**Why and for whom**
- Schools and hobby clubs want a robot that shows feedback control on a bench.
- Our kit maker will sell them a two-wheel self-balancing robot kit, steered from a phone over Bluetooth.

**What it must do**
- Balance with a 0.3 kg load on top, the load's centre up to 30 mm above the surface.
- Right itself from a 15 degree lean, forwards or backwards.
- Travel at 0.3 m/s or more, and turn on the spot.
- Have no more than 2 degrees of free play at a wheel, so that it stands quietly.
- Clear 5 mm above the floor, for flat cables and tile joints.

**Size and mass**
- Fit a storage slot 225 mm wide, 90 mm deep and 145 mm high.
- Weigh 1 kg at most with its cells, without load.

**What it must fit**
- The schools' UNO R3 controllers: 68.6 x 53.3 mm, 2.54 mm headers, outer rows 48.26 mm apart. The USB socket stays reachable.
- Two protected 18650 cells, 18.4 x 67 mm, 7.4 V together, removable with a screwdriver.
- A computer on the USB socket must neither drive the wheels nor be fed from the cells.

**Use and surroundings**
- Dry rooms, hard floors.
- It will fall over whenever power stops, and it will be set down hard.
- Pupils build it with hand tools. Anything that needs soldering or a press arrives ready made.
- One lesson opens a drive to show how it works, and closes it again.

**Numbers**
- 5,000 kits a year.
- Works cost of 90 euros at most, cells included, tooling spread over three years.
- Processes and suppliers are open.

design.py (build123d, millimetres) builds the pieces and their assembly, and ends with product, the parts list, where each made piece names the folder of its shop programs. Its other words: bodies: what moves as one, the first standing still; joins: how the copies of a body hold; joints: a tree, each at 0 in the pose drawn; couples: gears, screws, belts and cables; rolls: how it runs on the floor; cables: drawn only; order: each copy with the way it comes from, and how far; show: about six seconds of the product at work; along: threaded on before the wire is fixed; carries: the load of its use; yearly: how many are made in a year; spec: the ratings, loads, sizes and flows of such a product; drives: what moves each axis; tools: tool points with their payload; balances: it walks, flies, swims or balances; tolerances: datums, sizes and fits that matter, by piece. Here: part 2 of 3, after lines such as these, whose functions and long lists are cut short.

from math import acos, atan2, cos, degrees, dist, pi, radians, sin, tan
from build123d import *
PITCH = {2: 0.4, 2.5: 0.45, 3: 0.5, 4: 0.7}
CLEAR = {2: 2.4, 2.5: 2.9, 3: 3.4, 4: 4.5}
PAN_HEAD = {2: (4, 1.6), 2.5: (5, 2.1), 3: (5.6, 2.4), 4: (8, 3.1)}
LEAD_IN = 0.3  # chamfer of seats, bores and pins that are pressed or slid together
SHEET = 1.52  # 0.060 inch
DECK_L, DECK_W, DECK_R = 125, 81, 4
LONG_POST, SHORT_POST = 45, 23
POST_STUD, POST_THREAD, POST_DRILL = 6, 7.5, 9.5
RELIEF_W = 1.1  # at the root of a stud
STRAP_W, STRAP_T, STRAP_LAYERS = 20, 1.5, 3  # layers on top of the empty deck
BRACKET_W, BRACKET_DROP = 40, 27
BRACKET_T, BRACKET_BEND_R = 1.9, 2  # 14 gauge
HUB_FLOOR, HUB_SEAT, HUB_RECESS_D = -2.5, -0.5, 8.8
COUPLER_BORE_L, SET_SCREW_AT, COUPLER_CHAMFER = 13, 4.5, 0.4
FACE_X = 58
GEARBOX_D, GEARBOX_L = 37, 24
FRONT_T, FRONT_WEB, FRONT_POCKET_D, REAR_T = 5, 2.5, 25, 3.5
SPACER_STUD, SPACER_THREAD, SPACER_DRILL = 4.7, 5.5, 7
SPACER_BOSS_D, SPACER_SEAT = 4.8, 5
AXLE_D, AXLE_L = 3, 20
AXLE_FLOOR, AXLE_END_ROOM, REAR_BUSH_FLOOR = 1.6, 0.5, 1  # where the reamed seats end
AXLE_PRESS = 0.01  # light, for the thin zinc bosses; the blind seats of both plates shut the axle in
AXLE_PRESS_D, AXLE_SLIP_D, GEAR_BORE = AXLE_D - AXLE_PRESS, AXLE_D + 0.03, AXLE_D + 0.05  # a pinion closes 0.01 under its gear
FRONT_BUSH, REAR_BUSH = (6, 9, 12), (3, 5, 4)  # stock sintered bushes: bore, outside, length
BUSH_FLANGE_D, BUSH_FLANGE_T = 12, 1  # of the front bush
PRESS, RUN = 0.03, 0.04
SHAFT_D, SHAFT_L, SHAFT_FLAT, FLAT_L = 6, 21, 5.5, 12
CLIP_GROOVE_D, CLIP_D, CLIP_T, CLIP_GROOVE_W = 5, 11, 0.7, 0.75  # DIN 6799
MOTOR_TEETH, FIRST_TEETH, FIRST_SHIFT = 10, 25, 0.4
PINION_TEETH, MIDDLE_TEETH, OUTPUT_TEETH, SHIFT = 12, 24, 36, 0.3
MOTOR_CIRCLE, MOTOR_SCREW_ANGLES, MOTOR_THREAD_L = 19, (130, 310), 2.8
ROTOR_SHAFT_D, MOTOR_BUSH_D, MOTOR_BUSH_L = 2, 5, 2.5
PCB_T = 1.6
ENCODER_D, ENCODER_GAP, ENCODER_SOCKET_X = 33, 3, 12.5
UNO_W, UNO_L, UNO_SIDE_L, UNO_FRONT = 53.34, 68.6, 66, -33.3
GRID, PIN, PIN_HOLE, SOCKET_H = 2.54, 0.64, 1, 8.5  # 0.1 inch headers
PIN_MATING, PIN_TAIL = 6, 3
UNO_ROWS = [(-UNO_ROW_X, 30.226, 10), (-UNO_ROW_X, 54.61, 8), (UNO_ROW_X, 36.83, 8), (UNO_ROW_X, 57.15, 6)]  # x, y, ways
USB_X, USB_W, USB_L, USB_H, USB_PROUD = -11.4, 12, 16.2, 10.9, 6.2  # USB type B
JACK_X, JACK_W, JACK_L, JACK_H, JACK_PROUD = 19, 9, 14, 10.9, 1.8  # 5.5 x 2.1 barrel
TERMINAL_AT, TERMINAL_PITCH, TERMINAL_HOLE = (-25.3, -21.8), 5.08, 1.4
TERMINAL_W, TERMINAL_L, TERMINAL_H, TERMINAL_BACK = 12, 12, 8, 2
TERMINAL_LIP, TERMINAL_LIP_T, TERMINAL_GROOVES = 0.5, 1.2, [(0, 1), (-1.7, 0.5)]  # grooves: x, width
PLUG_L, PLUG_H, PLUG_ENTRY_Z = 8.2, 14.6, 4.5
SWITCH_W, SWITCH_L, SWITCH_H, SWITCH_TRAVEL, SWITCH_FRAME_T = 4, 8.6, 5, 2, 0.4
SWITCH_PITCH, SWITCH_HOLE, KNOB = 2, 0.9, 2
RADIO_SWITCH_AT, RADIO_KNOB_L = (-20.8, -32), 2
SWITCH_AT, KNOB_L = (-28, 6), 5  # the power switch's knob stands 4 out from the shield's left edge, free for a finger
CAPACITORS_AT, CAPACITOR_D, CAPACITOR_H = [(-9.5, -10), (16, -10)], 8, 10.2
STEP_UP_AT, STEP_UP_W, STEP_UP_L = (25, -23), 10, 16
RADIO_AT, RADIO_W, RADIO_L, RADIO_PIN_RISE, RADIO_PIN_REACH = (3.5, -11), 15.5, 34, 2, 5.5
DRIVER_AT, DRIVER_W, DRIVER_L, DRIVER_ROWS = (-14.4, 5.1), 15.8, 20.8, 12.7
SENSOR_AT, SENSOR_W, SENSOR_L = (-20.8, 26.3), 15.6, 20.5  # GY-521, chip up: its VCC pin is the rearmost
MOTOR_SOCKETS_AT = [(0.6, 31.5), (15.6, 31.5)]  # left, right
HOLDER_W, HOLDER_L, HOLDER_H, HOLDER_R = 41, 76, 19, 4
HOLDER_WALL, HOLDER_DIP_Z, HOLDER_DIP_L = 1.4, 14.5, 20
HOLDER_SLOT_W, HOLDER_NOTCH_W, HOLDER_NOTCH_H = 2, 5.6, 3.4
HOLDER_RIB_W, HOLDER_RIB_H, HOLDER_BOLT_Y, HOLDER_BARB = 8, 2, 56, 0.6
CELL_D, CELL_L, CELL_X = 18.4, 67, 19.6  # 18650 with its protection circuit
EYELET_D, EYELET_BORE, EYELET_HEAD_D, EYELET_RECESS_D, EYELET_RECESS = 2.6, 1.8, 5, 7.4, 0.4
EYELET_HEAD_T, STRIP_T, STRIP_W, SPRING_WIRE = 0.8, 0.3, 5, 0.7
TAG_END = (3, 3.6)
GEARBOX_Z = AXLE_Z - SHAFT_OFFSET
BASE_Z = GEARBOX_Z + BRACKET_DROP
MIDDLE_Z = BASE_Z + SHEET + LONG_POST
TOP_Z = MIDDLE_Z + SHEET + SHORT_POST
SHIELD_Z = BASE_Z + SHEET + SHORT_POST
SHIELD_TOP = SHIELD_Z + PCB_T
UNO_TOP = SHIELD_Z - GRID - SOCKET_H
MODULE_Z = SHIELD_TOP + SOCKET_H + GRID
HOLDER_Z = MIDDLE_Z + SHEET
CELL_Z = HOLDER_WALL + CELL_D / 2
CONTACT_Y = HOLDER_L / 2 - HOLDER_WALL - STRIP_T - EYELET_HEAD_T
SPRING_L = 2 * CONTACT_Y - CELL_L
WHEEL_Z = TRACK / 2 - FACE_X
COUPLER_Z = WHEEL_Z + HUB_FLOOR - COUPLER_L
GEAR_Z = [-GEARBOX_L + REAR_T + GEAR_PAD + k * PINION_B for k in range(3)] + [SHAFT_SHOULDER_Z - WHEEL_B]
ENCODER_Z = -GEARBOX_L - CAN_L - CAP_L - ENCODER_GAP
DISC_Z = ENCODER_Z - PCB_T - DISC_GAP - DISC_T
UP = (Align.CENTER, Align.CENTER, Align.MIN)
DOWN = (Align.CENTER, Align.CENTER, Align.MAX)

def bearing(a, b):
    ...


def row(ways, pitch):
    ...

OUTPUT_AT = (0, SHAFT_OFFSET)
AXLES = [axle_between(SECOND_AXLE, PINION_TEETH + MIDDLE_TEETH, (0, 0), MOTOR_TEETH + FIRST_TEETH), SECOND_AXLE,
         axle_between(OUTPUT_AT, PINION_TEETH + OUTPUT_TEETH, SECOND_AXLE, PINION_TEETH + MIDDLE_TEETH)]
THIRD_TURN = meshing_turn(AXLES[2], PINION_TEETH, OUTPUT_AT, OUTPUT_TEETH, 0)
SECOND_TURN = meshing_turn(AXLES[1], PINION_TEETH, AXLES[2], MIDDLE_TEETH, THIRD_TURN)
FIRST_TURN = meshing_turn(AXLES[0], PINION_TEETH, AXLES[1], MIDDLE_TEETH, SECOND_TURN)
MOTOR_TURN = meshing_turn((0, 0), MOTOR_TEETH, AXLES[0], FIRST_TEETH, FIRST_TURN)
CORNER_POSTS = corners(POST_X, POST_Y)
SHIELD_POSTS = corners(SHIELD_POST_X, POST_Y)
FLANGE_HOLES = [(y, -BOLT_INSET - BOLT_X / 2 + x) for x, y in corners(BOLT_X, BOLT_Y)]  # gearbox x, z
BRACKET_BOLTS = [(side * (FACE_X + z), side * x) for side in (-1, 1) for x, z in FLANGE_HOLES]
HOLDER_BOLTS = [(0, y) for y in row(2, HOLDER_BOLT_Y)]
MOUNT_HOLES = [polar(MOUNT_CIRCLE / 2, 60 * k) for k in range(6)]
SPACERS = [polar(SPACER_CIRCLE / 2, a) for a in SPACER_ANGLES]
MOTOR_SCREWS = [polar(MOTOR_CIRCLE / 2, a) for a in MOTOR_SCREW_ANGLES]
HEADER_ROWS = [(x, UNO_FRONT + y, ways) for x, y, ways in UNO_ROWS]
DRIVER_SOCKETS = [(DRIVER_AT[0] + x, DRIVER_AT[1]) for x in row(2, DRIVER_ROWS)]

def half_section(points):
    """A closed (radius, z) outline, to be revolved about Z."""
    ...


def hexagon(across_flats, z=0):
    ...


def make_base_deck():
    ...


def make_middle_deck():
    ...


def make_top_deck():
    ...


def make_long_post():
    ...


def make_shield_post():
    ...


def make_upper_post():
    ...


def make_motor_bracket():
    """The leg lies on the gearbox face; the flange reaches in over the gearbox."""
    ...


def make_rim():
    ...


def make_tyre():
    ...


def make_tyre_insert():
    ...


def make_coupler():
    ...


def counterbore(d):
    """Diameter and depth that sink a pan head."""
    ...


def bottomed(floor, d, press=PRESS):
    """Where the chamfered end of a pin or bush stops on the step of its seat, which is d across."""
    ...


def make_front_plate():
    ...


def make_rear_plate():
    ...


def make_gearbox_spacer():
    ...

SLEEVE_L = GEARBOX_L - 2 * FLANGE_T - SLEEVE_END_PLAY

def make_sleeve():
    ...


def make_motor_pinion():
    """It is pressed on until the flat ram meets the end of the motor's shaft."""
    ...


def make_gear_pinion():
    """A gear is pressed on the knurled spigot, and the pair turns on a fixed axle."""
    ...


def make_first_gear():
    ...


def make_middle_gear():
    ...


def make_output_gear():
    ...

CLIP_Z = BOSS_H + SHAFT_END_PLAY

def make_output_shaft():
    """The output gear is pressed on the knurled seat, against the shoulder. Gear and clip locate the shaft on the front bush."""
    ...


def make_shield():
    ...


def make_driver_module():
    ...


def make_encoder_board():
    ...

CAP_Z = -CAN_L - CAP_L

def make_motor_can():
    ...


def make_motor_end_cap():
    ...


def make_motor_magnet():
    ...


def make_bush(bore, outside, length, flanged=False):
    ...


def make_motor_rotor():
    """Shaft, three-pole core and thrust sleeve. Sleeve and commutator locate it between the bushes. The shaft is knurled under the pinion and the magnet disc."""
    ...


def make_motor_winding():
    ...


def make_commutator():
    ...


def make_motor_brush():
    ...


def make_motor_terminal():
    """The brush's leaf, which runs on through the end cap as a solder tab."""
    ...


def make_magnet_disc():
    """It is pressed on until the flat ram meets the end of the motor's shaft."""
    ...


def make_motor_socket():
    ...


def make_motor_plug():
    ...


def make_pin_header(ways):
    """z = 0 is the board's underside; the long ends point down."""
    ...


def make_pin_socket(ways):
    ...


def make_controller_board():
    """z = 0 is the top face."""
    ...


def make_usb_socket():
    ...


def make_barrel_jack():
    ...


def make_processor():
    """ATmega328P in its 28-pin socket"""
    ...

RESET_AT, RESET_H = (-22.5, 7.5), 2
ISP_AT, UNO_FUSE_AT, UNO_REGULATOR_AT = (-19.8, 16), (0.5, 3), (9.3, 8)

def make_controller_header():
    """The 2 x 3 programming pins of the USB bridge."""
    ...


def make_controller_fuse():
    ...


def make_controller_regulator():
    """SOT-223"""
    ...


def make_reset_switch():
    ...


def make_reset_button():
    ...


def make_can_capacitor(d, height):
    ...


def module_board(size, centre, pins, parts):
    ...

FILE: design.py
def make_sensor_module():
    return module_board((SENSOR_W, SENSOR_L), ((SENSOR_W - GRID) / 2, 0), [(0, y) for y in row(8, GRID)], [(6.5, 0, 4, 4, 0.9), (7, 6.5, 3, 1.6, 1.1)])


def make_radio_module():
    return module_board((RADIO_W, RADIO_L), (0, RADIO_L / 2), [], [(0, 20, 13, 27, 0.8), (0, 12, 8, 6, 1.8), (0, 20, 6, 6, 1.8)])


def make_step_up_module():
    """Soldered flat on the shield by its edge pads."""
    return module_board((STEP_UP_W, STEP_UP_L), (0, 0), [], [(0, 3, 6, 6, 3), (0, -4, 3, 1.7, 1.1)])


def make_angle_header():
    """z = 0 is the socket's top; the pins bend back and lie on the radio's pads."""
    with BuildPart() as part:
        with BuildSketch(*[Plane.YZ.offset(x - PIN / 2) for x in row(4, GRID)]):
            with BuildLine():
                FilletPolyline((0, -PIN_MATING), (0, RADIO_PIN_RISE), (RADIO_PIN_REACH + PIN_TAIL, RADIO_PIN_RISE), radius=1.2)
            trace(line_width=PIN)
        extrude(amount=PIN)
        with Locations((0, RADIO_PIN_REACH, RADIO_PIN_RISE)):
            Box(4 * GRID, 1.5, GRID, align=(Align.CENTER, Align.MAX, Align.CENTER))
    return part.part


PLUG_X = TERMINAL_BACK - TERMINAL_L
NOSE_L, NOSE_W, NOSE_H, NOSE_Z = 8.3, 10, 5.6, 1


def make_power_header():
    """The mouth faces -x; the origin lies between the solder pins."""
    back, lip_z = TERMINAL_BACK - TERMINAL_LIP, TERMINAL_H - TERMINAL_LIP_T
    with BuildPart() as part:
        with BuildSketch(Plane.XZ):
            Polygon((PLUG_X, 0), (back, 0), (back, lip_z), (TERMINAL_BACK, lip_z), (TERMINAL_BACK, TERMINAL_H), (PLUG_X + 0.8, TERMINAL_H),
                    (PLUG_X + 0.8, TERMINAL_H - 0.8), (PLUG_X, TERMINAL_H - 0.8), align=None)
        extrude(amount=TERMINAL_W / 2, both=True)
        with Locations((PLUG_X, 0, NOSE_Z)):
            Box(NOSE_L, NOSE_W, NOSE_H, align=(Align.MIN, Align.CENTER, Align.MIN), mode=Mode.SUBTRACT)
        for x, width in TERMINAL_GROOVES:
            with Locations(*[(x, y) for y in row(2, TERMINAL_W)]):
                Box(width, 0.8, lip_z, align=UP, mode=Mode.SUBTRACT)
        with GridLocations(0, TERMINAL_PITCH, 1, 2):
            Cylinder(0.55, PIN_TAIL, align=DOWN)
    return part.part


def make_power_plug():
    front = PLUG_X - PLUG_L
    with BuildPart() as part:
        with BuildSketch(Plane.XZ):
            Polygon((front, 0), (PLUG_X, 0), (PLUG_X, PLUG_H), (front + 1.5, PLUG_H), (front, PLUG_H - 2), align=None)
        extrude(amount=TERMINAL_PITCH, both=True)
        with Locations((PLUG_X, 0, NOSE_Z)):
            Box(NOSE_L, NOSE_W + PRESS, NOSE_H, align=(Align.MIN, Align.CENTER, Align.MIN))
        with Locations(*[(front, y, 1) for y in row(2, 2 * TERMINAL_PITCH)]):
            Box(1.6, 0.6, PLUG_H - 4, align=UP, mode=Mode.SUBTRACT)
        with GridLocations(0, TERMINAL_PITCH, 1, 2):
            with Locations((front, 0, PLUG_ENTRY_Z)):
                Box(8, 3, 4.4, mode=Mode.SUBTRACT)
            with Locations((front, 0, PLUG_H - 5)):
                Box(0.8, 3.8, 5, mode=Mode.SUBTRACT)
            with Locations((front + 4.8, 0, PLUG_H)):
                Cylinder(1.9, 2.5, align=DOWN, mode=Mode.SUBTRACT)
                Box(3.6, 0.6, 3.2, align=DOWN, mode=Mode.SUBTRACT)
    return part.part


def make_switch_case():
    with BuildPart() as part:
        Box(SWITCH_W, SWITCH_L, SWITCH_H, align=UP)
        fillet(part.edges().filter_by(Axis.X).group_by(Axis.Z)[-1], 0.5)
        with Locations((0, 0, SWITCH_H / 2)):
            Box(KNOB + 0.1, KNOB + 2.2 + SWITCH_TRAVEL, KNOB + 1.1, mode=Mode.SUBTRACT)
            Box(SWITCH_W, KNOB + SWITCH_TRAVEL, KNOB + 0.1, align=(Align.MAX, Align.CENTER, Align.CENTER), mode=Mode.SUBTRACT)
        with Locations((-SWITCH_W / 2, 0)):
            Box(2 * SWITCH_FRAME_T, SWITCH_L - 2 * SWITCH_FRAME_T, SWITCH_H - SWITCH_FRAME_T, align=UP, mode=Mode.SUBTRACT)
        with GridLocations(0, SWITCH_PITCH, 1, 3):
            Box(0.4, 0.6, PIN_TAIL, align=DOWN)
    return part.part


def make_switch_slider(knob_l):
    with BuildPart() as part:
        Box(KNOB, KNOB + 2, KNOB + 1)
        Box(SWITCH_W / 2 + knob_l, KNOB, KNOB, align=(Align.MAX, Align.CENTER, Align.CENTER))
    return part.part


# ---------------------------------------------------------------- bought: battery

def make_holder():
    inner_l = HOLDER_L - 2 * HOLDER_WALL
    with BuildPart() as part:
        Box(HOLDER_W, HOLDER_L, HOLDER_H, align=UP)
        fillet(part.edges().filter_by(Axis.Y).group_by(Axis.Z)[-1], HOLDER_R)
        fillet(part.edges().filter_by(Axis.Y).group_by(Axis.Z)[0], HOLDER_R / 2)
        fillet(part.faces().filter_by(Axis.Y).edges(), 0.6)
        with BuildSketch(Plane.XZ):
            with Locations(*[(x, CELL_Z) for x in row(2, CELL_X)]):
                Circle(CELL_D / 2)
            with Locations((0, CELL_Z - 4)):
                Rectangle(CELL_X + CELL_D - 2 * HOLDER_BARB, HOLDER_H, align=(Align.CENTER, Align.MIN))
        extrude(amount=inner_l / 2, both=True, mode=Mode.SUBTRACT)
        with Locations(*[(*at, HOLDER_RIB_H) for at in HOLDER_BOLTS]):
            Box(HOLDER_RIB_W + 2, HOLDER_RIB_W + 2, HOLDER_H, align=UP, mode=Mode.SUBTRACT)
        with Locations(*[(0, y, HOLDER_WALL) for y in row(2, inner_l - HOLDER_RIB_W / 2)]):
            Box(HOLDER_RIB_W + 2, HOLDER_RIB_W / 2, HOLDER_H, align=UP, mode=Mode.SUBTRACT)
        with BuildSketch(Plane.YZ):
            with Locations((0, HOLDER_DIP_Z)):
                Trapezoid(HOLDER_DIP_L + 12, HOLDER_H - HOLDER_DIP_Z, 37, rotation=180, align=(Align.CENTER, Align.MAX))
            with Locations(*[(y, HOLDER_DIP_Z) for y in row(2, inner_l - HOLDER_SLOT_W)]):
                RectangleRounded(HOLDER_SLOT_W, HOLDER_H, 0.9, align=(Align.CENTER, Align.MIN))
        extrude(amount=HOLDER_W, both=True, mode=Mode.SUBTRACT)
        with Locations(*[(*at, HOLDER_RIB_H) for at in HOLDER_BOLTS]):
            CounterSinkHole(CLEAR[3] / 2, 3.4, counter_sink_angle=90)
        for side in (-1, 1):
            with BuildSketch(Plane.XZ.offset(side * HOLDER_L / 2)):
                with Locations(*[(x, CELL_Z) for x in row(2, CELL_X)]):
                    Circle(EYELET_RECESS_D / 2)
            extrude(amount=-side * EYELET_RECESS, mode=Mode.SUBTRACT)
        with BuildSketch(Plane.XZ):
            with Locations(*[(x, CELL_Z) for x in row(2, CELL_X)]):
                Circle(EYELET_D / 2)
            with Locations((0, CELL_Z - 1)):
                Rectangle(1, 8)
        extrude(amount=HOLDER_L, both=True, mode=Mode.SUBTRACT)
        with BuildSketch(Plane.XZ.offset(inner_l / 2)):
            with Locations((0, HOLDER_WALL)):
                Rectangle(HOLDER_NOTCH_W, HOLDER_NOTCH_H, align=(Align.CENTER, Align.MIN))
        extrude(amount=HOLDER_WALL, mode=Mode.SUBTRACT)
    return part.part


def make_holder_eyelet():
    """z runs outward from the face that the cell or spring bears on."""
    neck = EYELET_HEAD_T + STRIP_T + HOLDER_WALL - EYELET_RECESS
    with BuildPart() as part:
        revolve(half_section([(EYELET_BORE / 2, 0), (EYELET_HEAD_D / 2, 0), (EYELET_HEAD_D / 2, EYELET_HEAD_T), (EYELET_D / 2, EYELET_HEAD_T), (EYELET_D / 2, neck),
                              (EYELET_HEAD_D / 2, neck), (EYELET_HEAD_D / 2 - 0.5, neck + 0.5), (EYELET_BORE / 2 + 0.3, neck + 0.5), (EYELET_BORE / 2, neck)]), Axis.Z)
        with BuildSketch(Plane.XY.offset(neck)):
            with PolarLocations(EYELET_HEAD_D / 2, 6):
                Rectangle(1.4, 0.5)
        extrude(amount=1, mode=Mode.SUBTRACT)
    return part.part


def holder_strip(length, holes):
    with BuildPart() as part:
        with BuildSketch():
            with Locations((length / 2, 0)):
                SlotCenterToCenter(length, STRIP_W if holes > 1 else EYELET_D + 1)
            with Locations(*[(k * length, 0) for k in range(holes)]):
                Circle(STRIP_W / 2)
                Circle(EYELET_D / 2, mode=Mode.SUBTRACT)
        extrude(amount=STRIP_T)
    return part.part


def make_holder_link():
    return holder_strip(CELL_X, 2)


def make_holder_tag():
    return holder_strip(dist((CELL_X / 2, CELL_Z), TAG_END), 1)


def make_holder_spring():
    with BuildPart() as part:
        with BuildSketch(Plane.XY.offset(-EYELET_HEAD_T)):
            Circle(EYELET_HEAD_D / 2 + SPRING_WIRE)
            Circle((EYELET_HEAD_D - PRESS) / 2, mode=Mode.SUBTRACT)
        extrude(amount=EYELET_HEAD_T + SPRING_L)
    return part.part


def make_cell():
    with BuildPart() as part:
        Cylinder(CELL_D / 2, CELL_L - 1.2, align=UP)
        chamfer(part.edges().filter_by(GeomType.CIRCLE), 0.4)
        Cylinder(3.3, CELL_L, align=UP)
    return part.part


# ---------------------------------------------------------------- bought: fasteners

def make_pan_screw(d, length):
    head_d, head_h = PAN_HEAD[d]
    with BuildPart() as part:
        Cylinder(head_d / 2, head_h, align=UP)
        fillet(part.edges().sort_by(Axis.Z)[-1], 0.55 * head_h)
        Cylinder(d / 2, length, align=DOWN)
        chamfer(part.edges().sort_by(Axis.Z)[0], 0.12 * d)
        with BuildSketch(Plane.XY.offset(head_h)):
            Rectangle(d, d / 4)
            Rectangle(d / 4, d)
        extrude(amount=-0.6 * head_h, mode=Mode.SUBTRACT)
    return part.part


def make_countersunk_screw(length):
    with BuildPart() as part:
        revolve(half_section([(0, 0), (3.36, 0), (1.5, -1.86), (1.5, 0.3 - length), (1.2, -length), (0, -length)]), Axis.Z)
        extrude(hexagon(2), -1.3, mode=Mode.SUBTRACT)
    return part.part


def make_set_screw():
    with BuildPart() as part:
        Cylinder(1.5, 3, align=DOWN)
        chamfer(part.edges().sort_by(Axis.Z)[0], 0.36)
        extrude(hexagon(1.5), -1.2, mode=Mode.SUBTRACT)
    return part.part


NUT_H, LOCK_NUT_H, BOLT_HEAD_H = 2.4, 4, 2


def make_nut():
    with BuildPart() as part:
        extrude(hexagon(5.5), NUT_H)
        revolve(half_section([(1.5, 0), (2.7, 0), (3.3, 0.4), (3.3, NUT_H - 0.4), (2.7, NUT_H), (1.5, NUT_H)]), Axis.Z, mode=Mode.INTERSECT)
    return part.part


def make_lock_nut():
    with BuildPart() as part:
        add(make_nut())
        revolve(half_section([(1.5, NUT_H), (2.6, NUT_H), (2.6, LOCK_NUT_H - 0.4), (2.2, LOCK_NUT_H), (1.5, LOCK_NUT_H)]), Axis.Z)
    return part.part


def make_hexagon_bolt(length):
    with BuildPart() as part:
        extrude(hexagon(5.5), BOLT_HEAD_H)
        revolve(half_section([(0, 0), (2.7, 0), (3.3, 0.4), (3.3, BOLT_HEAD_H - 0.4), (2.7, BOLT_HEAD_H), (0, BOLT_HEAD_H)]), Axis.Z, mode=Mode.INTERSECT)
        Cylinder(1.5, length, align=DOWN)
        chamfer(part.edges().sort_by(Axis.Z)[0], 0.36)
    return part.part


def make_gear_axle():
    with BuildPart() as part:
        Cylinder(AXLE_D / 2, AXLE_L, align=UP)
        chamfer(part.edges().filter_by(GeomType.CIRCLE), LEAD_IN)
    return part.part


def make_clip():
    with BuildPart() as part:
        with BuildSketch():
            Circle(CLIP_D / 2)
            Circle(CLIP_GROOVE_D / 2, mode=Mode.SUBTRACT)
            Rectangle(CLIP_D, 4.1, align=(Align.MIN, Align.CENTER), mode=Mode.SUBTRACT)
        extrude(amount=CLIP_T)
    return part.part


def make_load_strap():
    """Closed round the empty top deck, whose underside is z = 0, with its spare length rolled flat on top."""
    with BuildPart() as part:
        with Locations((0, 0, -STRAP_T)):
            Box(STRAP_W, DECK_W + 2 * STRAP_T, SHEET + (1 + STRAP_LAYERS) * STRAP_T, align=UP)
        Box(2 * STRAP_W, DECK_W - PRESS, SHEET, align=UP, mode=Mode.SUBTRACT)
    return part.part


# ---------------------------------------------------------------- places

FLIP, ALONG_Y = Rot(180, 0, 0), Rot(0, 0, 90)
RIGHT = Plane((FACE_X, 0, GEARBOX_Z), x_dir=(0, 1, 0), z_dir=(1, 0, 0)).location
DRIVES = [Rot(0, 0, 180) * RIGHT, RIGHT]  # left, right: the same parts, turned end for end
MOTORS = [drive * Pos(0, 0, -GEARBOX_L) for drive in DRIVES]
ENCODERS = [drive * Pos(0, 0, ENCODER_Z) * FLIP for drive in DRIVES]
OUTPUTS = [drive * Pos(*OUTPUT_AT) * Rot(0, 0, turn) for drive, turn in zip(DRIVES, (0, 180))]
GEAR_PAIRS = [[drive * Pos(*at, z) * Rot(0, 0, turn) for at, z, turn in zip(AXLES, GEAR_Z, (FIRST_TURN, SECOND_TURN, THIRD_TURN))] for drive in DRIVES]
WHEELS = [output * Pos(0, 0, WHEEL_Z) for output in OUTPUTS]
MOTOR_SOCKETS = [board * Pos(ENCODER_SOCKET_X, 0, PCB_T) * ALONG_Y for board in ENCODERS] + [Pos(*at, SHIELD_TOP) * Rot(0, 0, turn) for at, turn in zip(MOTOR_SOCKETS_AT, (0, 180))]
UNO = Pos(0, UNO_FRONT, UNO_TOP)
HOLDER = Pos(0, 0, HOLDER_Z)
SWITCHED_ON = Pos(0, SWITCH_TRAVEL / 2, SWITCH_H / 2)


def holder_contact(x, end, outward=0):
    """On a cell's axis at the front (-1) or rear (1) contact face, with z pointing out of the holder."""
    return HOLDER * Pos(x, end * (CONTACT_Y + outward), CELL_Z) * Rot(-90 * end, 0, 0)


if __name__ == "__main__":
    long_post, shield_post, upper_post, bracket = make_long_post(), make_shield_post(), make_upper_post(), make_motor_bracket()
    rim, tyre, tyre_insert, coupler = make_rim(), make_tyre(), make_tyre_insert(), make_coupler()
    front_plate, rear_plate, spacer, sleeve = make_front_plate(), make_rear_plate(), make_gearbox_spacer(), make_sleeve()
    pinion, gear_pinion, shaft = make_motor_pinion(), make_gear_pinion(), make_output_shaft()
    first_gear, middle_gear, output_gear = make_first_gear(), make_middle_gear(), make_output_gear()
    front_bush, rear_bush = (make_bush(bore, outside + PRESS, length, flanged) for (bore, outside, length), flanged in ((FRONT_BUSH, True), (REAR_BUSH, False)))
    axle, clip, encoder, disc = make_gear_axle(), make_clip(), make_encoder_board(), make_magnet_disc()
    can, end_cap, magnet, motor_bush = make_motor_can(), make_motor_end_cap(), make_motor_magnet(), make_bush(ROTOR_SHAFT_D + RUN, MOTOR_BUSH_D, MOTOR_BUSH_L)
    rotor, winding, commutator, brush, terminal = make_motor_rotor(), make_motor_winding(), make_commutator(), make_motor_brush(), make_motor_terminal()
    motor_socket, motor_plug = make_motor_socket(), make_motor_plug()
    header = {ways: make_pin_header(ways) for ways in (6, 8, 10)}
    socket = {ways: make_pin_socket(ways) for ways in (4, 6, 8, 10)}
    capacitor, small_capacitor = make_can_capacitor(CAPACITOR_D, CAPACITOR_H), make_can_capacitor(6.3, 5.8)
    eyelet, tag, spring, cell = make_holder_eyelet(), make_holder_tag(), make_holder_spring(), make_cell()
    m3x8, m3x6, m4x6 = make_pan_screw(3, 8), make_pan_screw(3, 6), make_pan_screw(4, 6)
    m2x8, m25x4, sunk_screw, set_screw = make_pan_screw(2, 8), make_pan_screw(2.5, 4), make_countersunk_screw(10), make_set_screw()
    bolt, nut, lock_nut = make_hexagon_bolt(8), make_nut(), make_lock_nut()

    assembly = Compound(children=[
        Pos(0, 0, BASE_Z) * make_base_deck(),  # Base deck-1
        Pos(0, 0, MIDDLE_Z) * make_middle_deck(),  # Middle deck-1
        Pos(0, 0, TOP_Z) * make_top_deck(),  # Top deck-1
        Pos(0, 0, TOP_Z) * make_load_strap(),  # Load strap-1
        *[Pos(*at, BASE_Z + SHEET) * long_post for at in CORNER_POSTS],  # Long post
        *[Pos(*at, MIDDLE_Z + SHEET) * upper_post for at in CORNER_POSTS],  # Upper post
        *[Pos(*at, BASE_Z + SHEET) * ALONG_Y * shield_post for at in SHIELD_POSTS],  # Shield post
        *[Pos(*at, BASE_Z) * FLIP * m3x8 for at in CORNER_POSTS + SHIELD_POSTS],  # Post screw
        *[Pos(*at, TOP_Z + SHEET) * m3x8 for at in CORNER_POSTS],  # Post screw
        *[drive * bracket for drive in DRIVES],  # Motor bracket
        *[Pos(*at, BASE_Z - BRACKET_T) * FLIP * bolt for at in BRACKET_BOLTS],  # Bracket screw
        *[Pos(*at, BASE_Z + SHEET) * nut for at in BRACKET_BOLTS],  # Nut
        *[drive * Pos(*at, BRACKET_T) * m3x6 for drive in DRIVES for at in MOUNT_HOLES],  # Gearbox screw

        *[drive * front_plate for drive in DRIVES],  # Front plate
        *[motor * rear_plate for motor in MOTORS],  # Rear plate
        *[drive * Pos(0, 0, -(GEARBOX_L + SLEEVE_L) / 2) * Rot(0, 0, seam) * sleeve for drive, seam in zip(DRIVES, (10, 168))],  # Sleeve
        *[motor * Pos(*at, SPACER_SEAT) * spacer for motor in MOTORS for at in SPACERS],  # Gearbox spacer
        *[drive * Pos(*at, -counterbore(2)[1]) * m2x8 for drive in DRIVES for at in SPACERS],  # Spacer screw
        *[motor * Pos(*at, REAR_T - counterbore(2.5)[1]) * m25x4 for motor in MOTORS for at in MOTOR_SCREWS],  # Motor screw
        *[motor * Pos(*at, bottomed(AXLE_FLOOR, AXLE_PRESS_D, AXLE_PRESS)) * axle for motor in MOTORS for at in AXLES],  # Gear axle
        *[drive * Pos(*OUTPUT_AT, -FRONT_T - BUSH_FLANGE_T) * front_bush for drive in DRIVES],  # Front bush
        *[motor * Pos(*OUTPUT_AT, bottomed(REAR_BUSH_FLOOR, REAR_BUSH[1])) * rear_bush for motor in MOTORS],  # Rear bush
        *[drive * Pos(0, 0, GEAR_Z[0]) * Rot(0, 0, MOTOR_TURN) * pinion for drive in DRIVES],  # Motor pinion
        *[pairs[0] * first_gear for pairs in GEAR_PAIRS],  # First gear
        *[pair * middle_gear for pairs in GEAR_PAIRS for pair in pairs[1:]],  # Middle gear
        *[pair * gear_pinion for pairs in GEAR_PAIRS for pair in pairs],  # Gear pinion
        *[output * Pos(0, 0, GEAR_Z[3]) * output_gear for output in OUTPUTS],  # Output gear
        *[output * shaft for output in OUTPUTS],  # Output shaft
        *[output * Pos(0, 0, CLIP_Z) * clip for output in OUTPUTS],  # Shaft clip

        *[motor * can for motor in MOTORS],  # Motor can
        *[motor * end_cap for motor in MOTORS],  # Motor end cap
        *[motor * Rot(0, 0, turn) * magnet for motor in MOTORS for turn in (25, 205)],  # Motor magnet
        *[motor * Pos(0, 0, z) * motor_bush for motor in MOTORS for z in (0, CAP_Z + 1.2 - MOTOR_BUSH_L)],  # Motor bush
        *[motor * Rot(0, 0, turn) * brush for motor in MOTORS for turn in (0, 180)],  # Motor brush
        *[motor * Rot(0, 0, turn) * terminal for motor in MOTORS for turn in (0, 180)],  # Motor terminal
        *[motor * rotor for motor in MOTORS],  # Motor rotor
        *[motor * Rot(0, 0, turn) * winding for motor in MOTORS for turn in (0, 120, 240)],  # Motor winding
        *[motor * commutator for motor in MOTORS],  # Commutator
        *[place * encoder for place in ENCODERS],  # Encoder board
        *[drive * Pos(0, 0, DISC_Z) * disc for drive in DRIVES],  # Magnet disc
        *[place * motor_socket for place in MOTOR_SOCKETS],  # Motor socket
        *[place * motor_plug for place in MOTOR_SOCKETS],  # Motor plug

        *[output * Pos(0, 0, COUPLER_Z) * coupler for output in OUTPUTS],  # Coupler
        *[output * Pos(0, 0, COUPLER_Z + SET_SCREW_AT) * Rot(0, turn, 0) * Pos(0, 0, tip + 3) * set_screw
          for output in OUTPUTS for turn, tip in ((90, SHAFT_FLAT - SHAFT_D / 2), (-90, (SHAFT_D - RUN) / 2))],  # Set screw
        *[wheel * rim for wheel in WHEELS],  # Rim
        *[wheel * tyre for wheel in WHEELS],  # Tyre
        *[wheel * tyre_insert for wheel in WHEELS],  # Tyre insert
        *[wheel * Pos(0, 0, HUB_SEAT) * m4x6 for wheel in WHEELS],  # Wheel screw

        Pos(0, 0, SHIELD_Z) * make_shield(),  # Shield-1
        *[Pos(*at, SHIELD_TOP) * m3x6 for at in SHIELD_POSTS],  # Shield screw
        Pos(*TERMINAL_AT, SHIELD_TOP) * make_power_header(),  # Power header-1
        Pos(*TERMINAL_AT, SHIELD_TOP) * make_power_plug(),  # Power plug-1
        Pos(*SWITCH_AT, SHIELD_TOP) * make_switch_case(),  # Switch case-1
        Pos(*SWITCH_AT, SHIELD_TOP) * SWITCHED_ON * make_switch_slider(KNOB_L),  # Switch slider-1
        Pos(*RADIO_SWITCH_AT, SHIELD_TOP) * make_switch_case(),  # Radio switch case-1
        Pos(*RADIO_SWITCH_AT, SHIELD_TOP) * SWITCHED_ON * make_switch_slider(RADIO_KNOB_L),  # Radio switch slider-1
        *[Pos(*at, SHIELD_TOP) * capacitor for at in CAPACITORS_AT],  # Can capacitor
        Pos(*STEP_UP_AT, SHIELD_TOP) * make_step_up_module(),  # Step-up module-1
        *[Pos(x, y, SHIELD_Z) * ALONG_Y * header[10] for x, y, ways in HEADER_ROWS if ways == 10],  # Ten-way header
        *[Pos(x, y, SHIELD_Z) * ALONG_Y * header[8] for x, y, ways in HEADER_ROWS if ways == 8],  # Eight-way header
        *[Pos(x, y, SHIELD_Z) * ALONG_Y * header[6] for x, y, ways in HEADER_ROWS if ways == 6],  # Six-way header
        *[Pos(*at, SHIELD_TOP) * ALONG_Y * socket[8] for at in DRIVER_SOCKETS],  # Eight-way socket
        Pos(*SENSOR_AT, SHIELD_TOP) * ALONG_Y * socket[8],  # Eight-way socket-3
        Pos(*RADIO_AT, SHIELD_TOP) * socket[4],  # Four-way socket-1
        *[Pos(*at, MODULE_Z) * ALONG_Y * header[8] for at in DRIVER_SOCKETS],  # Eight-way header
        Pos(*SENSOR_AT, MODULE_Z) * ALONG_Y * header[8],  # Eight-way header-5
        Pos(*RADIO_AT, SHIELD_TOP + SOCKET_H) * make_angle_header(),  # Angle header-1
        Pos(*DRIVER_AT, MODULE_Z) * make_driver_module(),  # Driver module-1
        Pos(*SENSOR_AT, MODULE_Z) * make_sensor_module(),  # Sensor module-1
        Pos(*RADIO_AT, SHIELD_TOP + SOCKET_H) * Pos(0, RADIO_PIN_REACH, RADIO_PIN_RISE - PIN / 2 - PCB_T) * make_radio_module(),  # Radio module-1

        UNO * make_controller_board(),  # Controller board-1
        *[UNO * Pos(x, y) * ALONG_Y * socket[10] for x, y, ways in UNO_ROWS if ways == 10],  # Controller ten-way socket
        *[UNO * Pos(x, y) * ALONG_Y * socket[8] for x, y, ways in UNO_ROWS if ways == 8],  # Controller eight-way socket
        *[UNO * Pos(x, y) * ALONG_Y * socket[6] for x, y, ways in UNO_ROWS if ways == 6],  # Controller six-way socket
        UNO * Pos(USB_X, -USB_PROUD) * make_usb_socket(),  # USB socket-1
        UNO * Pos(JACK_X, -JACK_PROUD) * make_barrel_jack(),  # Barrel jack-1
        UNO * Pos(10.3, 46.4) * make_processor(),  # Processor-1
        UNO * Pos(*RESET_AT) * make_reset_switch(),  # Reset switch-1
        UNO * Pos(*RESET_AT) * make_reset_button(),  # Reset button-1
        *[UNO * Pos(18.5, y) * small_capacitor for y in (17.5, 24.5)],  # Controller capacitor
        UNO * Pos(*ISP_AT) * make_controller_header(),  # Controller header-1
        UNO * Pos(*UNO_FUSE_AT) * make_controller_fuse(),  # Controller fuse-1
        UNO * Pos(*UNO_REGULATOR_AT) * make_controller_regulator(),  # Controller regulator-1

        HOLDER * make_holder(),  # Holder-1
        *[holder_contact(x, end) * eyelet for end in (-1, 1) for x in row(2, CELL_X)],  # Holder eyelet
        holder_contact(-CELL_X / 2, 1, EYELET_HEAD_T) * make_holder_link(),  # Holder link-1
        *[holder_contact(side * CELL_X / 2, -1, EYELET_HEAD_T) * Rot(0, 0, bearing((side * CELL_X / 2, CELL_Z), (side * TAG_END[0], TAG_END[1]))) * tag
          for side in (-1, 1)],  # Holder tag
        *[holder_contact(end * CELL_X / 2, end) * FLIP * spring for end in (-1, 1)],  # Holder spring
        *[holder_contact(end * CELL_X / 2, end, -SPRING_L) * FLIP * cell for end in (-1, 1)],  # Cell
        *[HOLDER * Pos(*at, HOLDER_RIB_H - 0.04) * sunk_screw for at in HOLDER_BOLTS],  # Holder screw
        *[Pos(*at, MIDDLE_Z) * FLIP * lock_nut for at in HOLDER_BOLTS],  # Holder nut
    ])


# ---------------------------------------------------------------- product

SIDES = ("left", "right")
MOTOR = "520 brushed DC motor 12 V, 1.4 A stalled on 7.4 V, isotropic ferrite Y10T magnets, knurled 2 mm double shaft"
CONTROLLER = "UNO R3 controller board 5 V 0.3 W"
BATTERY_HOLDER = "battery holder 2 x 18650 in series with leads"
SWITCH, RADIO_SWITCH = (f"slide switch SPDT 30 V 0.3 A with detent, right-angle, {length} mm knob" for length in (KNOB_L, RADIO_KNOB_L))


def made(folder, material, finish):
    return {"folder": folder, "material": material, "finish": finish}


def bought(name, finish, material, grams, **more):
    return {"bought": name, "finish": finish, "material": material, "grams": grams, **more}


def thread(d, start, end, male=False):
    return {"male": male, "d": d, "pitch": PITCH[d], "from": list(start), "to": list(end)}


def copies(piece, *numbers):
    return [f"{piece}-{n}" for n in numbers]


def share(piece, side, each=1):
    """The copies of a piece that belong to the left (0) or right (1) drive."""
    return copies(piece, *range(side * each + 1, side * each + each + 1))


def spot(place, *point):
    return list((place * Pos(*point)).position)


def way(place, *direction):
    return [round(b - a, 6) for a, b in zip(spot(place, 0, 0, 0), spot(place, *direction))]


def put(names, direction=None, travel=None, **more):
    return {"put": names, **({"from": list(direction), "travel": travel} if direction else {}), **more}


def post_threads(length):
    return [thread(3, (0, 0, length), (0, 0, length - POST_THREAD)), thread(3, (0, 0, 0), (0, 0, POST_THREAD))]


PIECES = {
    "Base deck": made("base_deck", "aluminium 5052-H32", "aluminium"),
    "Middle deck": made("middle_deck", "aluminium 5052-H32", "aluminium"),
    "Top deck": made("top_deck", "aluminium 5052-H32", "aluminium"),
    "Long post": {**made("long_post", "brass C360", "brass"), "threads": post_threads(LONG_POST)},
    "Upper post": {**made("upper_post", "brass C360", "brass"), "threads": [post_threads(SHORT_POST)[0], thread(3, (0, 0, -RELIEF_W), (0, 0, -POST_STUD), True)]},
    "Shield post": made("shield_post", "brass C360", "brass"),
    "Motor bracket": {**made("motor_bracket", "steel DC01", "black paint"),
                      "threads": [thread(3, (x, BRACKET_DROP, z), (x, BRACKET_DROP - BRACKET_T, z)) for x, z in FLANGE_HOLES]},
    "Front plate": made("front_plate", "zinc", "zinc"),
    "Rear plate": {**made("rear_plate", "zinc", "zinc"), "threads": [thread(2.5, (*at, SPACER_SEAT), (*at, 0)) for at in SPACERS]},
    "Sleeve": made("sleeve", "stainless steel 430", "stainless steel"),
    "Gearbox spacer": {**made("gearbox_spacer", "brass C360", "brass"), "threads": [thread(2.5, (0, 0, -RELIEF_W), (0, 0, -SPACER_STUD), True)]},
    "Motor pinion": made("motor_pinion", "brass C360", "brass"),
    "Gear pinion": made("gear_pinion", "case-hardening steel 16MnCr5", "steel"),
    "First gear": made("first_gear", "sintered steel", "steel"),
    "Middle gear": made("middle_gear", "sintered steel", "steel"),
    "Output gear": made("output_gear", "sintered steel", "steel"),
    "Output shaft": made("output_shaft", "alloy steel 42CrMo4", "steel"),
    "Coupler": made("coupler", "brass C360", "brass"),
    "Rim": made("rim", "ABS", "#d8204e plastic"),
    "Tyre": made("tyre", "rubber NR", "black rubber"),
    "Tyre insert": made("tyre_insert", "foam", "dark grey foam"),
    "Shield": made("shield", "FR4", "black"),
    "Driver module": made("driver_module", "FR4", "black"),
    "Encoder board": made("encoder_board", "FR4", "black"),

    # Screws of the drives, brackets and wheels have a dry nylon locking patch (liquid locker would craze the ABS rims); drawn plain
    "Post screw": {"bought": "ISO7045 M3x8"},
    "Bracket screw": {"bought": "ISO4017 M3x8"},  # a spanner reaches the head past the motor
    "Shield screw": {"bought": "ISO7045 M3x6"},
    "Gearbox screw": {"bought": "ISO7045 M3x6"},
    "Spacer screw": {"bought": "ISO7045 M2x8"},
    "Motor screw": {"bought": "ISO7045 M2.5x4"},
    "Wheel screw": {"bought": "ISO7045 M4x6"},
    "Holder screw": {"bought": "ISO10642 M3x10"},
    "Holder nut": {"bought": "ISO10511 M3"},  # only snug, 250 N or 10 MPa in the ABS: the nylon insert keeps it on without preload
    "Set screw": {"bought": "ISO4026 M3x3"},
    "Nut": {"bought": "ISO4032 M3"},
    "Gear axle": bought(f"hardened and ground dowel pin, ISO 8734, {AXLE_D} m6 x {AXLE_L}", "steel", "bearing steel 100Cr6", 1.1),
    "Shaft clip": {"bought": f"DIN6799 {CLIP_GROOVE_D}"},
    "Load strap": bought(f"hook-and-loop strap {STRAP_W} x 340, hooks on one face, loops on the other", "black plastic", "PA6", 5),
    "Front bush": bought("oil-filled sintered bronze bush 6x9x12 with flange 12x1", "bronze", "sintered bronze", 3.1),
    "Rear bush": bought("oil-filled sintered bronze bush 3x5x4", "bronze", "sintered bronze", 0.3),

    "Motor can": bought(MOTOR, "zinc steel", "steel", 18, threads=[thread(2.5, (*at, 0), (*at, -MOTOR_THREAD_L)) for at in MOTOR_SCREWS]),

    "Motor end cap": bought(MOTOR, "black plastic", "PA6", 2.4),
    "Motor magnet": bought(MOTOR, "dark grey", "ferrite", 6.5),
    "Motor bush": bought(MOTOR, "bronze", "sintered bronze", 0.3),
    "Motor brush": bought(MOTOR, "black", "carbon", 0.1),
    "Motor terminal": bought(MOTOR, "brass", "phosphor bronze", 0.1),
    "Motor rotor": bought(MOTOR, "steel", "steel", 13),
    "Motor winding": bought(MOTOR, "copper", "copper", 2.6),
    "Commutator": bought(MOTOR, "copper", "copper", 0.5),
    "Magnet disc": bought("22-pole encoder disc 14 x 3, bonded ferrite", "dark grey plastic", "PA6", 1.6),
    "Motor socket": bought("JST PH socket B6B-PH-K, six ways, 2 A", "white plastic", "PA6", 0.3),
    "Motor plug": bought("JST PH plug PHR-6 on its cable, 2 A", "white plastic", "PA6", 1.8),

    "Power header": bought("pluggable terminal header, two ways, 5.08 mm, 12 A", "#5fb883 plastic", "PA6", 1.1),
    "Power plug": bought("screw terminal plug, two ways, 5.08 mm, 12 A", "#5fb883 plastic", "PA6", 3.4),
    "Switch case": bought(SWITCH, "nickel", "steel", 0.4),
    "Switch slider": bought(SWITCH, "black plastic", "PA6", 0.1),
    "Radio switch case": bought(RADIO_SWITCH, "nickel", "steel", 0.4),
    "Radio switch slider": bought(RADIO_SWITCH, "black plastic", "PA6", 0.1),
    "Can capacitor": bought("electrolytic capacitor 220 uF 25 V, 8 x 10", "aluminium", "aluminium", 0.9),
    **{f"{word}-way header": bought(f"pin header 1 x {ways}, 2.54 mm, 3 A", "black plastic", "PBT-GF30", round(0.06 * ways, 2))
       for word, ways in (("Six", 6), ("Eight", 8), ("Ten", 10))},
    "Angle header": bought("right-angle pin header 1 x 4, 2.54 mm, 3 A", "tin", "brass", 0.3),
    "Four-way socket": bought("pin socket 1 x 4, 2.54 mm, 3 A", "black plastic", "PBT-GF30", 0.3),
    "Eight-way socket": bought("pin socket 1 x 8, 2.54 mm, 3 A", "black plastic", "PBT-GF30", 0.6),
    "Sensor module": bought("GY-521 MPU-6050 six-axis inertial module 5 V", "dark blue plastic", "FR4", 1.3),
    "Radio module": bought("HC-06 Bluetooth serial module 5 V 0.2 W", "#14202e plastic", "FR4", 2.5),
    "Step-up module": bought("step-up converter module, 3 to 8.4 V in, 9 V 0.2 A out, edge pads", "dark blue plastic", "FR4", 1),

    "Controller board": bought(CONTROLLER, "#1d4668 plastic", "FR4", 12),
    "Controller six-way socket": bought(CONTROLLER, "black plastic", "PBT-GF30", 0.5),
    "Controller eight-way socket": bought(CONTROLLER, "black plastic", "PBT-GF30", 0.6),
    "Controller ten-way socket": bought(CONTROLLER, "black plastic", "PBT-GF30", 0.8),
    "USB socket": bought(CONTROLLER, "nickel", "brass", 3.4),
    "Barrel jack": bought(CONTROLLER, "black plastic", "PBT-GF30", 1.5),
    "Processor": bought(CONTROLLER, "black plastic", "PBT-GF30", 3.6),
    "Reset switch": bought(CONTROLLER, "nickel", "steel", 0.2),
    "Reset button": bought(CONTROLLER, "red plastic", "PA6", 0.1),
    "Controller capacitor": bought(CONTROLLER, "aluminium", "aluminium", 0.3),
    "Controller header": bought(CONTROLLER, "black plastic", "PBT-GF30", 0.4),
    "Controller fuse": bought(CONTROLLER, "brass", "brass", 0.1),
    "Controller regulator": bought(CONTROLLER, "black plastic", "PBT-GF30", 0.1),

    "Holder": bought(BATTERY_HOLDER, "black plastic", "ABS", 12),
    "Holder eyelet": bought(BATTERY_HOLDER, "brass", "brass", 0.2),
    "Holder link": bought(BATTERY_HOLDER, "nickel", "steel", 0.3),
    "Holder tag": bought(BATTERY_HOLDER, "nickel", "steel", 0.1),
    "Holder spring": bought(BATTERY_HOLDER, "nickel", "spring steel", 0.4),
    "Cell": bought("protected 18650 lithium-ion cell, 3.7 V 2600 mAh, 5 A", "#1b56c4 plastic", "steel", 46),
}

MOTOR_PARTS = {"Motor can": 1, "Motor end cap": 1, "Motor magnet": 2, "Motor bush": 2, "Motor brush": 2, "Motor terminal": 2,
               "Motor rotor": 1, "Motor winding": 3, "Commutator": 1}
CONTROLLER_PARTS = ["Controller board-1", "Controller ten-way socket-1", *copies("Controller eight-way socket", 1, 2), "Controller six-way socket-1",
                    "USB socket-1", "Barrel jack-1", "Processor-1", "Reset switch-1", *copies("Controller capacitor", 1, 2),
                    "Controller header-1", "Controller fuse-1", "Controller regulator-1", "Reset button-1"]
HOLDER_PARTS = ["Holder-1", *copies("Holder eyelet", 1, 2, 3, 4), "Holder link-1", *copies("Holder tag", 1, 2), *copies("Holder spring", 1, 2)]
SHIELD_HEADERS = ["Ten-way header-1", *copies("Eight-way header", 1, 2), "Six-way header-1"]
SHIELD_PARTS = ["Power header-1", "Step-up module-1", *copies("Can capacitor", 1, 2), *copies("Eight-way socket", 1, 2, 3), "Four-way socket-1", *copies("Motor socket", 3, 4)]
MODULES = [("Driver module-1", copies("Eight-way header", 3, 4), copies("Eight-way socket", 1, 2)),
           ("Sensor module-1", ["Eight-way header-5"], ["Eight-way socket-3"]), ("Radio module-1", ["Angle header-1"], ["Four-way socket-1"])]
RATIOS = [FIRST_TEETH / MOTOR_TEETH, MIDDLE_TEETH / PINION_TEETH, MIDDLE_TEETH / PINION_TEETH, OUTPUT_TEETH / PINION_TEETH]
ABOVE, BELOW = (0, 0, 1), (0, 0, -1)

bodies, joints, couples, drives, joins, drive_steps, wheel_steps = {"frame": []}, [], [], [], [], [], []
for k, side in enumerate(SIDES):
    n, drive = k + 1, DRIVES[k]
    gears, pinions = [f"First gear-{n}", *share("Middle gear", k, 2)], share("Gear pinion", k, 3)
    pairs = {f"{side} {stage} gear": pair for stage, pair in zip(("first", "second", "third"), zip(gears, pinions))}
    outward, inward, flat = way(drive, 0, 0, 1), way(drive, 0, 0, -1), way(OUTPUTS[k], 1, 0, 0)
    bodies[f"{side} wheel"] = [f"{piece}-{n}" for piece in ("Output shaft", "Output gear", "Shaft clip", "Coupler", "Rim", "Tyre", "Tyre insert", "Wheel screw")] + share("Set screw", k, 2)
    bodies |= {name: list(pair) for name, pair in pairs.items()}
    bodies[f"{side} rotor"] = [f"{piece}-{n}" for piece in ("Motor rotor", "Commutator", "Motor pinion", "Magnet disc")] + share("Motor winding", k, 3)
    shafts = [f"{side} rotor", *pairs, f"{side} wheel"]
    places = [((0, 0), GEAR_Z[0]), *zip([*AXLES, OUTPUT_AT], GEAR_Z)]
    joints += [{"name": name, "type": "hinge", "on": "frame", "moves": name, "at": spot(drive, *at, z), "axis": [1, 0, 0]} for name, (at, z) in zip(shafts, places)][::-1]
    meshes = zip(shafts, shafts[1:], RATIOS, [f"Motor pinion-{n}", *pinions], [*gears, f"Output gear-{n}"])
    couples += [{"follows": fast, "drive": slow, "ratio": -ratio, "between": [small, large]} for fast, slow, ratio, small, large in meshes][::-1]
    # On 7.4 V: 12 mN m at stall x 30 x 0.78, and 6000 rpm unloaded / 30
    drives.append({"joint": f"{side} wheel", "by": [f"Motor can-{n}", f"Motor rotor-{n}"], "rated": 0.1, "peak": 0.28, "speed": 1200, "brake": False})
    joins += [[f"Front bush-{n}", f"Front plate-{n}", "press"], [f"Rear bush-{n}", f"Rear plate-{n}", "press"], [f"Output gear-{n}", f"Output shaft-{n}", "press"],
              [f"Motor pinion-{n}", f"Motor rotor-{n}", "press"], [f"Magnet disc-{n}", f"Motor rotor-{n}", "press"],
              [f"Tyre-{n}", f"Rim-{n}", "press"],  # the beads are stretched over the lips and grip the barrel
              [f"Shaft clip-{n}", f"Output shaft-{n}", "snap"], [f"Motor socket-{n}", f"Encoder board-{n}", "solder"], *[[*pair, "press"] for pair in pairs.values()],
              *[[pin, f"Rear plate-{n}", "press"] for pin in share("Gear axle", k, 3)], *[[tab, f"Encoder board-{n}", "solder"] for tab in share("Motor terminal", k, 2)]]
    drive_steps += [
        {"group": f"{side} motor", "steps": [put([name for piece, each in MOTOR_PARTS.items() for name in share(piece, k, each)]), put([f"Motor pinion-{n}"], outward, 10)]},
        {"group": f"{side} output", "steps": [put([f"Output shaft-{n}"]), put([f"Output gear-{n}"], inward, 25)]},
        *[{"group": name, "steps": [put([small]), put([large], inward, 10)]} for name, (large, small) in pairs.items()],
        {"group": f"{side} front", "steps": [put([f"Front plate-{n}"]), put([f"Front bush-{n}"], inward, 30)]},
        {"group": f"{side} encoder", "steps": [put([f"Encoder board-{n}"]), put([f"Motor socket-{n}"], inward, 10)]},
        {"group": f"{side} bracket", "steps": [put([f"Motor bracket-{n}"]), put(share("Bracket screw", k, 4), BELOW, 15)]},
        {"group": f"{side} drive", "steps": [
            put([f"Rear plate-{n}"]), put([f"Rear bush-{n}", *share("Gear axle", k, 3), *share("Gearbox spacer", k, 3)], outward, 30),
            put([f"@{side} motor"], inward, 15), put(share("Motor screw", k, 2), outward, 30),
            *[put([f"@{name}"], outward, 25) for name in pairs], put([f"@{side} output"], outward, 30),
            put([f"Sleeve-{n}"], outward, 50), put([f"@{side} front"], outward, 40), put(share("Spacer screw", k, 3), outward, 15),
            put([f"Shaft clip-{n}"], [-v for v in flat], 15), put([f"@{side} encoder"], inward, 15), put([f"Magnet disc-{n}"], inward, 10), put([f"Motor plug-{n}"], inward, 10),
            put([f"@{side} bracket"], outward, 65), put(share("Gearbox screw", k, 6), outward, 15)]},
        put([f"@{side} drive"], BELOW, 60), put(share("Nut", k, 4), ABOVE, 10)]
    wheel_steps += [
        put([f"Coupler-{n}"], outward, 20), put(share("Set screw", k, 2)[:1], flat, 10), put(share("Set screw", k, 2)[1:], [-v for v in flat], 10),
        {"group": f"{side} tyre", "steps": [put([f"Tyre-{n}"]), put([f"Tyre insert-{n}"], outward, 30), put([f"Rim-{n}"], outward, 30)]},
        put([f"@{side} tyre"], outward, 30), put([f"Wheel screw-{n}"], outward, 20)]

for name, piece, at in (("power switch", "Switch", SWITCH_AT), ("radio switch", "Radio switch", RADIO_SWITCH_AT)):
    bodies[f"{piece.lower()} slider"] = [f"{piece} slider-1"]
    joints.append({"name": name, "type": "slide", "on": "frame", "moves": f"{piece.lower()} slider", "at": [*at, SHIELD_TOP + SWITCH_H / 2], "axis": [0, -1, 0],
                   "range": [0, SWITCH_TRAVEL], "holds_by": [f"{piece} slider-1", f"{piece} case-1"]})
joins += [[name, "Shield-1", "solder"] for name in SHIELD_HEADERS + SHIELD_PARTS + ["Switch case-1", "Radio switch case-1"]]
joins += [[name, "Controller board-1", "solder"] for name in CONTROLLER_PARTS[1:-1]]
joins += [["Reset button-1", "Reset switch-1", "press"]]  # the button is captive and moves 0.25 on its dome
joins += [["Load strap-1", "Top deck-1", "press"]]  # closed tight round the deck
joins += [[cell, "Holder-1", "snap"] for cell in copies("Cell", 1, 2)]
joins += [["Holder spring-1", "Holder eyelet-1", "press"], ["Holder spring-2", "Holder eyelet-4", "press"]]  # the last turn is riveted under the eyelet
joins += [[pins, board, "solder"] for board, headers, _ in MODULES for pins in headers]
# Plugs and pin headers are held by their sprung contacts and detents, and pull out by hand
joins += [[pins, holes, "press"] for _, headers, sockets in MODULES for pins, holes in zip(headers, sockets)]
joins += [[pins, holes, "press"] for pins, holes in zip(SHIELD_HEADERS, CONTROLLER_PARTS[1:5])]
joins += [[f"Motor plug-{n}", f"Motor socket-{n}", "press"] for n in (1, 2, 3, 4)] + [["Power plug-1", "Power header-1", "press"]]

order = [
    put(["Base deck-1"]), put(copies("Long post", 1, 2, 3, 4) + copies("Shield post", 1, 2, 3, 4), ABOVE, 10), put(copies("Post screw", *range(1, 9)), BELOW, 15),
    *drive_steps, *wheel_steps,
    *[{"group": board, "steps": [put([board]), put(headers, side, 15)]} for (board, headers, _), side in zip(MODULES, (BELOW, BELOW, ABOVE))],
    {"group": "boards", "steps": [
        put(["Shield-1"]), put(SHIELD_PARTS, ABOVE, 10), *[put([f"{piece} case-1", f"{piece} slider-1"], ABOVE, 10) for piece in ("Switch", "Radio switch")],
        put(SHIELD_HEADERS, BELOW, 10), put(CONTROLLER_PARTS, BELOW, 15), *[put([f"@{board}"], ABOVE, 15) for board, _, _ in MODULES]]},
    put(["@boards"], ABOVE, 50), put(copies("Shield screw", 1, 2, 3, 4), ABOVE, 15), put(copies("Motor plug", 3, 4), ABOVE, 15),
    {"group": "battery deck", "steps": [put(["Middle deck-1"]), put(HOLDER_PARTS, ABOVE, 10), put(copies("Holder screw", 1, 2), ABOVE, 30), put(copies("Holder nut", 1, 2), BELOW, 10)]},
    put(["@battery deck"], ABOVE, 20), put(copies("Upper post", 1, 2, 3, 4), ABOVE, 15), put(["Power plug-1"], (-1, 0, 0), 15),
    put(copies("Cell", 1, 2), ABOVE, 25),    {"group": "load deck", "steps": [put(["Top deck-1"]), put(["Load strap-1"], (1, 0, 0), 75)]},
    put(["@load deck"], ABOVE, 15), put(copies("Post screw", 9, 10, 11, 12), ABOVE, 15),
]


def cable(d, finish, points):
    return {"d": d, "finish": finish, "through": [["frame", [round(v, 2) for v in at], list(heading)] for at, heading in points]}
